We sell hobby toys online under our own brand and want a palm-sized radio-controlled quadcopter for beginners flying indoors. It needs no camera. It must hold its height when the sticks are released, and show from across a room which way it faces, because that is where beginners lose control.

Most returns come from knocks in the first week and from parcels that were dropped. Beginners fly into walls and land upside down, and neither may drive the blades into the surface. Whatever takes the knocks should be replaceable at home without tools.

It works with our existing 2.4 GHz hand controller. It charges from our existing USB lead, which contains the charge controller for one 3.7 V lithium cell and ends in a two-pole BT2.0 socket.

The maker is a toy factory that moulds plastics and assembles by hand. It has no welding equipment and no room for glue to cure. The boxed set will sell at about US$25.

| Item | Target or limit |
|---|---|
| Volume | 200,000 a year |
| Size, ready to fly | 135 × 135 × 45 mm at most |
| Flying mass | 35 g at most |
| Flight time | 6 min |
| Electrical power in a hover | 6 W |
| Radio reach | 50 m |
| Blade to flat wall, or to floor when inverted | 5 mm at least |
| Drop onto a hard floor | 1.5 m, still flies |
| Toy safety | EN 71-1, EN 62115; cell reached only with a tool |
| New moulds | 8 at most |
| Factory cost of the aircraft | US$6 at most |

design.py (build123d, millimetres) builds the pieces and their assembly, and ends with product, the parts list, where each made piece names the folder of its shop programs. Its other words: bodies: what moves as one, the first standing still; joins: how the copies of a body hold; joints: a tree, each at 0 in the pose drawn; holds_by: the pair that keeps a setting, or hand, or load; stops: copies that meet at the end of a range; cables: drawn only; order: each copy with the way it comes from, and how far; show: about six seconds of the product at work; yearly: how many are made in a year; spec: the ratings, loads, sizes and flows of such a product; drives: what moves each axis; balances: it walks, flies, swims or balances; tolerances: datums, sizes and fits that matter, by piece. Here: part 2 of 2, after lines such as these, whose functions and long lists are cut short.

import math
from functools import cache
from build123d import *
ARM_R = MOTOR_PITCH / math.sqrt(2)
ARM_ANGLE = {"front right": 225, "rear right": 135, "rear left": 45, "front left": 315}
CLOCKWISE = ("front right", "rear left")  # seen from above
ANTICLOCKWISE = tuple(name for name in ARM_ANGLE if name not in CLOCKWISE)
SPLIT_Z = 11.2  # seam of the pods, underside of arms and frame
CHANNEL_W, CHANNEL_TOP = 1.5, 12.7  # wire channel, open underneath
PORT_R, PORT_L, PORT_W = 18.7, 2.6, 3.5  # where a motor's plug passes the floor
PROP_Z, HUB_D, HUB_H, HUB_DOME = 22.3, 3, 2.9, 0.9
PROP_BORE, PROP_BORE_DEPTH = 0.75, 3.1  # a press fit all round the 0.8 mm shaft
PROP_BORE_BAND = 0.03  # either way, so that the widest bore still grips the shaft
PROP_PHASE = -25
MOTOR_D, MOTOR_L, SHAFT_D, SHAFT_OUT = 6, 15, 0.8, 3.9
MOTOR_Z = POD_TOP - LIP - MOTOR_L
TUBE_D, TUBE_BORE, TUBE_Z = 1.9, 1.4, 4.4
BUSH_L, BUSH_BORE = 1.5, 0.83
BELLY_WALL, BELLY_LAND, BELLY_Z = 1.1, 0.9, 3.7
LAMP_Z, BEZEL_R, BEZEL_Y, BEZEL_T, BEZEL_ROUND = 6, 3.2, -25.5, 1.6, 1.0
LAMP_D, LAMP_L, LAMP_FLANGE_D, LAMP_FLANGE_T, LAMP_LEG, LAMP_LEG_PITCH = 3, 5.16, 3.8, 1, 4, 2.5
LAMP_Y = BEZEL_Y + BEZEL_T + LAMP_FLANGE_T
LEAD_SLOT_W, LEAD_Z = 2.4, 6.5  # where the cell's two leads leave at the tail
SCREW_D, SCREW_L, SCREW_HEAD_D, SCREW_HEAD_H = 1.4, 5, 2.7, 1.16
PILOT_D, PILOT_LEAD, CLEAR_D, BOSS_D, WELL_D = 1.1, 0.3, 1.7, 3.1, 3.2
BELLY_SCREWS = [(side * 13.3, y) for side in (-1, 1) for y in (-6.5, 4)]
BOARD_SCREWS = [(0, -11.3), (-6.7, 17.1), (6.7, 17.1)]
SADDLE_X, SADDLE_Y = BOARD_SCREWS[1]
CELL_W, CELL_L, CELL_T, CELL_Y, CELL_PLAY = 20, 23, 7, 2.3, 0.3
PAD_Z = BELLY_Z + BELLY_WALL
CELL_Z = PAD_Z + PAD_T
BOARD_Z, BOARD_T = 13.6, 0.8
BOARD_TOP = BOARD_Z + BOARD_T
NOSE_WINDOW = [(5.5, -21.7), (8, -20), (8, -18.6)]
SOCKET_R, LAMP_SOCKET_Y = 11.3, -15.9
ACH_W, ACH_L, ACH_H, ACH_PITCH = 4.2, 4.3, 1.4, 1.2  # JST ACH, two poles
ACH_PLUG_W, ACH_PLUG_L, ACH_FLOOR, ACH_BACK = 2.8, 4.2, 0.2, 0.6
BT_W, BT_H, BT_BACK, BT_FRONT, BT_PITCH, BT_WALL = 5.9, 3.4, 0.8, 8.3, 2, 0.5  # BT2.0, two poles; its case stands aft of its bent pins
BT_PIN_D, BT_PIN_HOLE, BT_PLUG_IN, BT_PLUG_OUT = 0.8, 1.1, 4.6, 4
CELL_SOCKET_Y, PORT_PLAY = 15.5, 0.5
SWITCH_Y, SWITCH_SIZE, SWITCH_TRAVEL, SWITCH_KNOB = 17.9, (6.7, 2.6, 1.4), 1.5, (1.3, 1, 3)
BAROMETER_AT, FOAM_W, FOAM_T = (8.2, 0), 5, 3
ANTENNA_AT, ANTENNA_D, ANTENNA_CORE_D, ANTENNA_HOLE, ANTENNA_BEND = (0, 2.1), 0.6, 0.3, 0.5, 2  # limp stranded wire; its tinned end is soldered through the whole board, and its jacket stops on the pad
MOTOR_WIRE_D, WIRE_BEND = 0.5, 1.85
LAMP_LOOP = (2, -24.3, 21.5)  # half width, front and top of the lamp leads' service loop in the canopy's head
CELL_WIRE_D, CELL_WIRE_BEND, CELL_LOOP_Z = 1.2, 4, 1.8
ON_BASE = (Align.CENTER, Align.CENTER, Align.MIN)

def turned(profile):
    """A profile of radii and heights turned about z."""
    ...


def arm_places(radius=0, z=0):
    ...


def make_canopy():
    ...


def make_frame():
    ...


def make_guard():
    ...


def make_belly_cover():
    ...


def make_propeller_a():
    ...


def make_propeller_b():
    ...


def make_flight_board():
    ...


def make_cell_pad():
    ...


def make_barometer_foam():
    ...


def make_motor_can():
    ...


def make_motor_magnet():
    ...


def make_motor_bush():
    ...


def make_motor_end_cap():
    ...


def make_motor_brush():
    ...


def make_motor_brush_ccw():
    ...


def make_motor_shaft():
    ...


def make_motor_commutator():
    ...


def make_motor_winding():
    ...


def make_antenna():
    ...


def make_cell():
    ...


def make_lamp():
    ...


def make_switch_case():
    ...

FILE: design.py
def make_switch_slider():
    length, width, height = SWITCH_SIZE
    with BuildPart() as slider:
        with Locations((0, 0, 0.42)):
            Box(length - 1.2 - SWITCH_TRAVEL, width - 0.86, height - 0.74, align=ON_BASE)
            Box(SWITCH_KNOB[0], SWITCH_KNOB[1], height + SWITCH_KNOB[2] - 0.42, align=ON_BASE)
    return slider.part


def ach_plug(less=0.0):
    """The plug's body, with a key on one side; its leads leave along +x."""
    with BuildPart() as plug:
        with BuildSketch(Plane.XY.offset(ACH_FLOOR)):
            with Locations((ACH_BACK - ACH_L / 2, 0)):
                Rectangle(ACH_PLUG_L, ACH_PLUG_W - less, align=(Align.MIN, Align.CENTER))
            with Locations((0, ACH_PLUG_W / 2)):
                Rectangle(0.8 - less, 0.6)
        extrude(amount=ACH_H - ACH_FLOOR)
    return plug.part


def make_socket():
    with BuildPart() as socket:
        Box(ACH_L, ACH_W, ACH_H, align=ON_BASE)
        add(ach_plug(0.04), mode=Mode.SUBTRACT)
        with Locations((-1, 0, ACH_FLOOR)), GridLocations(0, ACH_PITCH, 1, 2):
            Cylinder(0.25, 0.9, align=ON_BASE)
    return socket.part


def make_plug():
    with BuildPart() as plug:
        add(ach_plug())
        with Locations((-1, 0, ACH_FLOOR)), GridLocations(0, ACH_PITCH, 1, 2):
            Cylinder(0.24, 1, align=ON_BASE, mode=Mode.SUBTRACT)
    return plug.part


def bt_plug(less=0.0):
    """The part of the cell's plug that enters its socket, with its key on top."""
    with BuildPart() as plug:
        with BuildSketch(Plane.XZ.offset(-BT_FRONT)):
            with Locations((0, BT_H / 2)):
                Rectangle(BT_W - 2 * BT_WALL - less, BT_H - 2 * BT_WALL - less)
            with Locations((0, BT_H)):
                Rectangle(1 - less, 1, align=(Align.CENTER, Align.MAX))
        extrude(amount=BT_PLUG_IN)
    return plug.part


def bt_contacts(d, length):
    with BuildPart() as contacts:
        with BuildSketch(Plane.XZ.offset(BT_PLUG_IN - BT_FRONT)):
            with Locations((0, BT_H / 2)), GridLocations(BT_PITCH, 0, 2, 1):
                Circle(d / 2)
        extrude(amount=-length)
    return contacts.part


def make_cell_socket():
    with BuildPart() as socket:
        with Locations((0, BT_BACK, 0)):
            Box(BT_W, BT_FRONT - BT_BACK, BT_H, align=(Align.CENTER, Align.MIN, Align.MIN))
        add(bt_plug(0.04), mode=Mode.SUBTRACT)
        for x in (-BT_PITCH / 2, BT_PITCH / 2):
            with BuildLine(Plane.YZ.offset(x)):
                FilletPolyline((0, -BOARD_T - 1), (0, BT_H / 2), (BT_BACK + 0.2, BT_H / 2), radius=0.6)
            with BuildSketch(Plane.XY.offset(-BOARD_T - 1)):
                with Locations((x, 0)):
                    Circle(BT_PIN_D / 2)
            sweep()
        add(bt_contacts(1, 3.5))
    return socket.part


def make_cell_plug():
    with BuildPart() as plug:
        add(bt_plug())
        with Locations((0, BT_FRONT, BT_H / 2)):
            Box(BT_W - 0.1, BT_PLUG_OUT, BT_H - 2 * BT_WALL, align=(Align.CENTER, Align.MIN, Align.CENTER))
        add(bt_contacts(1, 3.8), mode=Mode.SUBTRACT)
    return plug.part


def make_screw():
    r, head = SCREW_D / 2, SCREW_HEAD_D / 2
    with BuildPart() as screw:
        add(turned([(0, -SCREW_L), (0.15, -SCREW_L), (r, 1.12 - SCREW_L), (r, 0), (head, 0), (head, 0.67), (0.95, SCREW_HEAD_H), (0, SCREW_HEAD_H)]))
        with Locations((0, 0, SCREW_HEAD_H)), PolarLocations(0, 2, angular_range=180):
            Box(1.4, 0.3, 1.2, mode=Mode.SUBTRACT)
    return screw.part


# ---- Where things stand
MOTORS = dict(zip(ARM_ANGLE, arm_places(ARM_R, MOTOR_Z)))
CW_MOTORS, CCW_MOTORS = ([MOTORS[name] for name in names] for names in (CLOCKWISE, ANTICLOCKWISE))
HUBS = {name: place.position + Vector(0, 0, PROP_Z - MOTOR_Z) for name, place in MOTORS.items()}
SOCKETS = [*arm_places(SOCKET_R, BOARD_TOP), Location((0, LAMP_SOCKET_Y, BOARD_TOP), (0, 0, -90))]


def route(corners, radius, place=Location()):
    """Points and directions of a lead that runs from corner to corner, with round bends."""
    points = [(place * Pos(*corner)).position for corner in corners]
    ways = [(b - a).normalized() for a, b in zip(points, points[1:])]
    stations = [(points[0], ways[0])]
    for corner, before, after in zip(points[1:], ways, ways[1:]):
        reach = radius * math.tan(math.radians(before.get_angle(after)) / 2)
        if (corner - before * reach - stations[-1][0]).length > radius / 3:
            stations.append((corner - before * reach, before))
        stations.append((corner + after * reach, after))
    if (points[-1] - stations[-1][0]).length < radius / 3:
        stations.pop()
    return [["airframe", [round(v, 2) for v in point], [round(v, 3) for v in way]] for point, way in [*stations, (points[-1], ways[-1])]]


def motor_lead(name, side):
    """From the end cap round the foot, up the sleeve's groove, along the arm's channel and over the board to the plug."""
    y, low, riser, channel = side * MOTOR_WIRE_D / 2, MOTOR_Z - 1.9, ARM_R - MOTOR_D / 2 - 0.35, CHANNEL_TOP - 0.5
    plug_r, plug_y, plug_z = SOCKET_R - ACH_L / 2 + ACH_BACK + ACH_PLUG_L, side * ACH_PITCH / 2, BOARD_TOP + 0.8
    corners = [(riser + 3.8, y, MOTOR_Z), (riser + 3.8, y, low), (riser, y, low), (riser, y, channel), (PORT_R + 1.3, y, channel), (PORT_R - 2, plug_y, plug_z), (plug_r, plug_y, plug_z)]
    return route(corners, WIRE_BEND, Rot(0, 0, ARM_ANGLE[name]))


def lamp_lead(side):
    """From the LED up through the nose window and round a service loop to the plug; it reaches with the belly 15 mm off."""
    plug_y, plug_z, x = LAMP_SOCKET_Y + ACH_L / 2 - ACH_BACK - ACH_PLUG_L, BOARD_TOP + 0.8, side * ACH_PITCH / 2
    leg_x, turn_y, window_y, middle_z = side * LAMP_LEG_PITCH / 2, LAMP_Y + LAMP_LEG + WIRE_BEND, (NOSE_WINDOW[0][1] + NOSE_WINDOW[-1][1]) / 2 - 0.4, LAMP_Z + 2 * WIRE_BEND + 0.3
    loop_x, front_y, top = side * LAMP_LOOP[0], *LAMP_LOOP[1:]
    return route([(leg_x, LAMP_Y + LAMP_LEG, LAMP_Z), (leg_x, turn_y, LAMP_Z), (leg_x, turn_y, middle_z), (loop_x, window_y, middle_z), (loop_x, window_y, top),
                  (x, front_y, top), (x, front_y, plug_z), (x, plug_y, plug_z)], WIRE_BEND)


def cell_lead(side):
    """Out of the bay, through the clamp, in a loop under the tail, and into the plug."""
    x, plug_y, plug_z = SADDLE_X + side * CELL_WIRE_D / 2, CELL_SOCKET_Y + BT_FRONT + BT_PLUG_OUT, BOARD_TOP + BT_H / 2
    out_y, loop_y, plug_x = SADDLE_Y + BOSS_D / 2 + 1.7, plug_y + CELL_WIRE_BEND + 0.3, side * BT_PITCH / 2
    return route([(x, CELL_Y + CELL_L / 2, LEAD_Z), (x, out_y, LEAD_Z), (x, out_y + LEAD_Z - CELL_LOOP_Z, CELL_LOOP_Z), (x + 2.5, loop_y, CELL_LOOP_Z), (plug_x, loop_y, plug_z), (plug_x, plug_y, plug_z)], CELL_WIRE_BEND)


if __name__ == "__main__":
    guard, screw, socket, plug = make_guard(), make_screw(), make_socket(), make_plug()
    prop_a, prop_b = make_propeller_a(), make_propeller_b()
    can, magnet, bush, end_cap, brush = make_motor_can(), make_motor_magnet(), make_motor_bush(), make_motor_end_cap(), make_motor_brush()
    brush_ccw, shaft, commutator, winding = make_motor_brush_ccw(), make_motor_shaft(), make_motor_commutator(), make_motor_winding()
    assembly = Compound(children=[
        Location() * make_frame(),  # Frame-1
        Location() * make_canopy(),  # Canopy-1
        Location() * make_belly_cover(),  # Belly cover-1
        *[place * guard for place in arm_places(ARM_R)],  # Guard
        *[Location(HUBS[name], (0, 0, PROP_PHASE)) * prop_a for name in CLOCKWISE],  # Propeller A
        *[Location(HUBS[name], (0, 0, PROP_PHASE)) * prop_b for name in ANTICLOCKWISE],  # Propeller B
        *[place * can for place in CW_MOTORS],  # Motor can
        *[place * magnet for place in CW_MOTORS],  # Motor magnet
        *[place * Pos(0, 0, z) * bush for place in CW_MOTORS for z in (TUBE_Z, MOTOR_L - BUSH_L)],  # Motor bush
        *[place * end_cap for place in CW_MOTORS],  # Motor end cap
        *[place * Rot(0, 0, turn) * brush for place in CW_MOTORS for turn in (0, 180)],  # Motor brush
        *[place * shaft for place in CW_MOTORS],  # Motor shaft
        *[place * commutator for place in CW_MOTORS],  # Motor commutator
        *[place * winding for place in CW_MOTORS],  # Motor winding
        *[place * can for place in CCW_MOTORS],  # Motor can CCW
        *[place * magnet for place in CCW_MOTORS],  # Motor magnet CCW
        *[place * Pos(0, 0, z) * bush for place in CCW_MOTORS for z in (TUBE_Z, MOTOR_L - BUSH_L)],  # Motor bush CCW
        *[place * end_cap for place in CCW_MOTORS],  # Motor end cap CCW
        *[place * Rot(0, 0, turn) * brush_ccw for place in CCW_MOTORS for turn in (0, 180)],  # Motor brush CCW
        *[place * shaft for place in CCW_MOTORS],  # Motor shaft CCW
        *[place * commutator for place in CCW_MOTORS],  # Motor commutator CCW
        *[place * winding for place in CCW_MOTORS],  # Motor winding CCW
        Location((0, 0, BOARD_Z)) * make_flight_board(),  # Flight board-1
        Location((*ANTENNA_AT, BOARD_TOP)) * make_antenna(),  # Antenna-1
        Location((*BAROMETER_AT, BOARD_TOP)) * make_barometer_foam(),  # Barometer foam-1
        *[place * socket for place in SOCKETS],  # Socket
        *[place * plug for place in SOCKETS],  # Plug
        Location((0, CELL_SOCKET_Y, BOARD_TOP)) * make_cell_socket(),  # Cell socket-1
        Location((0, CELL_SOCKET_Y, BOARD_TOP)) * make_cell_plug(),  # Cell plug-1
        Location((0, SWITCH_Y, BOARD_Z), (180, 0, 0)) * make_switch_case(),  # Switch case-1
        Location((-SWITCH_TRAVEL / 2, SWITCH_Y, BOARD_Z), (180, 0, 0)) * make_switch_slider(),  # Switch slider-1
        Location((0, CELL_Y, PAD_Z)) * make_cell_pad(),  # Cell pad-1
        Location((0, CELL_Y, CELL_Z)) * make_cell(),  # Cell-1
        Location((0, LAMP_Y, LAMP_Z), (90, 0, 0)) * make_lamp(),  # Lamp-1
        *[Location((x, y, BOARD_TOP)) * screw for x, y in BOARD_SCREWS],  # Screw
        *[Location((x, y, SPLIT_Z - BELLY_WALL), (180, 0, 0)) * screw for x, y in BELLY_SCREWS],  # Screw
    ])


def copies(piece, numbers):
    return [f"{piece}-{n}" for n in numbers]


def spun(degrees, faster=()):
    """All rotors at that angle, and some half a turn ahead."""
    return {name: degrees + 180 * (name in faster) for name in ARM_ANGLE}


NUMBER = {name: n for n, name in enumerate(ARM_ANGLE, 1)}
PROPELLER = dict(zip(CLOCKWISE + ANTICLOCKWISE, copies("Propeller A", (1, 2)) + copies("Propeller B", (1, 2))))
HAND = {name: (hand, n) for hand, names in (("", CLOCKWISE), (" CCW", ANTICLOCKWISE)) for n, name in enumerate(names, 1)}
CAN, SHAFT = ({name: f"Motor {part}{hand}-{n}" for name, (hand, n) in HAND.items()} for part in ("can", "shaft"))
ROTOR = {name: [f"Motor {part}{hand}-{n}" for part in ("shaft", "commutator", "winding")] for name, (hand, n) in HAND.items()}
STATOR = {name: [f"Motor {part}{hand}-{n}" for part in ("can", "magnet", "end cap")] + [f"Motor {part}{hand}-{k}" for part in ("bush", "brush") for k in (2 * n - 1, 2 * n)] for name, (hand, n) in HAND.items()}
MOTOR = {hand: f"coreless DC motor 0615 {way}, 3.7 V, 2.6 A stalled, 59000 rpm free" for hand, way in (("", "CW (white lead plus, black minus)"), (" CCW", "CCW (red lead plus, blue minus)"))}
MOTOR_PARTS = {  # material, finish, grams
    "can": ("steel", "nickel steel", 0.68),
    "magnet": ("NdFeB", "dark grey steel", 0.72),
    "bush": ("sintered bronze", "bronze", 0.01),
    "end cap": ("PA6", "white plastic", 0.04),
    "brush": ("phosphor bronze", "silver", 0.003),
    "shaft": ("stainless steel 420", "steel", 0.07),
    "commutator": ("PBT-GF30", "black plastic", 0.03),
    "winding": ("copper", "copper", 0.25),
}
SWITCH = "slide switch MSS-12C02, SPDT, 12 V 0.3 A, 3 mm knob"
BLACK, UP, DOWN = "#1e1c1d plastic", [0, 0, 1], [0, 0, -1]

product = {
    "name": "Mini toy",
    "yearly": 200000,
    "pieces": {
        "Frame": {"folder": "frame", "material": "PA6", "finish": BLACK},
        "Canopy": {"folder": "canopy", "material": "ABS", "finish": "#cc101a plastic"},
        "Belly cover": {"folder": "belly_cover", "material": "ABS", "finish": BLACK},
        "Guard": {"folder": "guard", "material": "PA6", "finish": BLACK},
        "Propeller A": {"folder": "propeller_a", "material": "PA6", "finish": "#56565a plastic"},
        "Propeller B": {"folder": "propeller_b", "material": "PA6", "finish": "#56565a plastic"},
        "Flight board": {"folder": "flight_board", "material": "FR4", "finish": "green plastic"},
        "Barometer foam": {"folder": "barometer_foam", "material": "foam", "finish": "dark grey foam"},
        "Cell pad": {"folder": "cell_pad", "material": "foam", "finish": "white foam"},
        **{f"Motor {part}{hand}": {"bought": motor, "material": material, "finish": finish, "grams": grams} for hand, motor in MOTOR.items() for part, (material, finish, grams) in MOTOR_PARTS.items()},
        "Antenna": {"bought": "hook-up wire 30 AWG, 7 strands, PVC jacket 0.6, cut to 31 mm and tinned", "material": "PVC", "finish": "white plastic", "grams": 0.03},
        "Cell": {"bought": "LiPo pouch cell 702020, 3.7 V 200 mAh 25C, 50C burst, with protection circuit and thermistor", "material": "lithium pouch", "finish": "aluminium", "grams": 5.6},
        "Cell socket": {"bought": "BT2.0 socket, right-angle, 2 poles, 9 A", "material": "PA6", "finish": "white plastic", "grams": 0.15},
        "Cell plug": {"bought": "BT2.0 plug, 2 poles, 9 A", "material": "PA6", "finish": "white plastic", "grams": 0.12},
        "Socket": {"bought": "JST ACH socket BM02B-ACHSS, 2 poles, 2 A", "material": "PA6", "finish": "white plastic", "grams": 0.03},
        "Plug": {"bought": "JST ACH plug ACHR-02V-S, 2 poles, 2 A", "material": "PA6", "finish": "white plastic", "grams": 0.03},
        "Switch case": {"bought": SWITCH, "material": "steel", "finish": "nickel steel", "grams": 0.06},
        "Switch slider": {"bought": SWITCH, "material": "PA6", "finish": "black plastic", "grams": 0.01},
        "Lamp": {"bought": "LED 3", "finish": "clear"},
        "Screw": {"bought": f"TAPPING {SCREW_D}x{SCREW_L}"},
    },
    "tolerances": {name: {"features": [{"at": [0, 0, PROP_BORE_DEPTH / 2], "d": PROP_BORE, "size": [-PROP_BORE_BAND, PROP_BORE_BAND]}]} for name in ("Propeller A", "Propeller B")},
    "bodies": {
        "airframe": ["Frame-1"],
        **{f"{name} rotor": [*ROTOR[name], PROPELLER[name]] for name in ARM_ANGLE},
        "slider": ["Switch slider-1"],
    },
    "joins": [
        ["Canopy-1", "Frame-1", "snap"],
        *[[CAN[name], "Frame-1", "press"] for name in ARM_ANGLE],
        *[[guard, "Frame-1", "snap"] for guard in copies("Guard", NUMBER.values())],
        *[[PROPELLER[name], SHAFT[name], "press"] for name in ARM_ANGLE],
        ["Lamp-1", "Belly cover-1", "press"],
        *[[part, "Flight board-1", "solder"] for part in [*copies("Socket", range(1, 6)), "Cell socket-1", "Switch case-1", "Antenna-1"]],
        *[[f"Plug-{n}", f"Socket-{n}", "press"] for n in range(1, 6)],  # held by their spring contacts and a detent
        ["Cell plug-1", "Cell socket-1", "press"],  # held by its spring contacts
        ["Barometer foam-1", "Flight board-1", "glue"],
        ["Cell pad-1", "Belly cover-1", "glue"],
        ["Cell-1", "Cell pad-1", "glue"],
    ],
    "joints": [
        *[{"name": name, "type": "hinge", "on": "airframe", "moves": f"{name} rotor", "at": HUBS[name], "axis": DOWN if name in CLOCKWISE else UP} for name in ARM_ANGLE],
        {"name": "power", "type": "slide", "on": "airframe", "moves": "slider", "at": [0, SWITCH_Y, BOARD_Z], "axis": [1, 0, 0], "range": [0, SWITCH_TRAVEL], "holds_by": ["Switch slider-1", "Switch case-1"]},
    ],
    "stops": [{"joint": "power", "at": end, "between": ["Switch slider-1", "Switch case-1"]} for end in (0, SWITCH_TRAVEL)],
    # Each motor (1.42 ohm) gives 0.58 mN m an ampere, 1.1 mN m at the 2 A to which the controller holds it. Its propeller asks 0.30 mN m at 25400 rpm in a hover.
    # At full throttle a half-charged cell (3.7 V, 0.2 ohm with its leads) sags to 3.05 V: 0.42 mN m at 30000 rpm, where the four lift 42 g, 1.4 times the weight.
    "drives": [{"joint": name, "by": [CAN[name], SHAFT[name]], "rated": 0.0004, "peak": 0.0011, "speed": 354000, "brake": False} for name in ARM_ANGLE],
    "balances": True,
    # Cell rail, 3.7 V from the 200 mAh cell (5 A, 10 A in bursts): 1.8 A in a hover, 3.2 A at full throttle, 4 A at most. It comes through the 24 AWG cell leads
    #   and the 9 A plug to J1. The power switch opens MOSFET Q5 behind J1, which cuts drives, lamp and logic. To charge the cell, its plug goes into a USB charger, which isn't drawn.
    # Motors, 0.8 A each at full throttle and 2 A at their peak: front right Q1 and J2, rear right Q2 and J3, rear left Q3 and J4, front left Q4 and J5, each by two leads
    #   through its arm and a 2 A plug, with a flyback diode. Pin 2 is plus: the white lead of a CW motor, the red lead of a CCW motor. They have no brake or encoder;
    #   controller U1 sets their PWM from the sensors. It reads each one's current on a shunt (R15 to R18), holds it to 2 A and the four together to 4 A,
    #   and stops them all once one has stalled for 0.2 s, in which its winding warms by 12 K.
    # Nose lamp, 10 mA from the cell rail: Q6 and J6, two leads through the floor's front window.
    # Logic rail, 2.5 V and 40 mA from regulator U5: controller U1, radio U2 with the antenna, gyroscope U3, barometer U4 and two tail LEDs, all on the board.
    "cables": [
        *[{"d": MOTOR_WIRE_D, "finish": f"{colour} plastic", "through": motor_lead(name, side)} for name in ARM_ANGLE for side, colour in zip((1, -1), ("white", "black") if name in CLOCKWISE else ("red", "blue"))],
        *[{"d": MOTOR_WIRE_D, "finish": f"{colour} plastic", "through": lamp_lead(side)} for side, colour in ((1, "red"), (-1, "black"))],
        *[{"d": CELL_WIRE_D, "finish": f"{colour} rubber", "through": cell_lead(side)} for side, colour in ((-1, "red"), (1, "black"))],
    ],
    "order": [
        {"put": ["Frame-1"]},
        *[{"put": STATOR[name] + ROTOR[name], "from": DOWN, "travel": 22} for name in ARM_ANGLE],  # with its leads toward the arm, and its plug passed up through the port
        {"group": "board", "steps": [
            {"put": ["Flight board-1"]},
            {"put": [*copies("Socket", range(1, 6)), "Cell socket-1"], "from": UP, "travel": 5},
            {"put": ["Switch case-1", "Switch slider-1"], "from": DOWN, "travel": 5},
            {"put": ["Antenna-1"], "from": UP, "travel": 5},
            {"put": ["Barometer foam-1"], "from": UP, "travel": 5},
        ]},
        {"put": ["@board"], "from": UP, "travel": 15},
        {"put": copies("Screw", (1, 2, 3)), "from": UP, "travel": 10},
        {"put": copies("Plug", NUMBER.values()), "from": UP, "travel": 8},  # then the leads are pressed into the open channels and grooves
        {"put": copies("Guard", NUMBER.values()), "from": DOWN, "travel": 16},
        {"group": "belly", "steps": [
            {"put": ["Belly cover-1"]},
            {"put": ["Lamp-1"], "path": [[0, 4.4, 0], [0, 0, 10]]},
            {"put": ["Cell pad-1"], "from": UP, "travel": 10},
            {"put": ["Cell-1"], "from": UP, "travel": 10},
        ]},
        {"put": ["Plug-5"], "from": UP, "travel": 8},  # passed up through the nose window while the belly is still open
        {"put": ["@belly"], "from": DOWN, "travel": 15},  # the lamp's slack is drawn up into its loop
        {"put": copies("Screw", (4, 5, 6, 7)), "from": DOWN, "travel": 12},
        {"put": ["Canopy-1"], "from": UP, "travel": 18},
        {"put": ["Cell plug-1"], "from": [0, 1, 0], "travel": 8},
        {"put": list(PROPELLER.values()), "from": UP, "travel": 6},
    ],
    "show": [
        {"light": True, "seconds": 0.3},
        {"move": spun(360), "seconds": 0.9},
        {"move": spun(1260), "seconds": 1.2, "steady": True},  # climb
        {"move": spun(2070, ("rear right", "rear left")), "seconds": 1.2, "steady": True},  # forward
        {"move": spun(3060, CLOCKWISE), "seconds": 1.2, "steady": True},  # level out and yaw
        {"move": spun(3600), "seconds": 1},  # land
        {"move": {"power": SWITCH_TRAVEL}, "seconds": 0.4},
        {"light": False, "seconds": 0.3},
    ],
    "spec": {"size": [120, 120, 40], "grams": 30, "volts": 3.7, "watts": 6.5, "run_hours": 0.1},
}
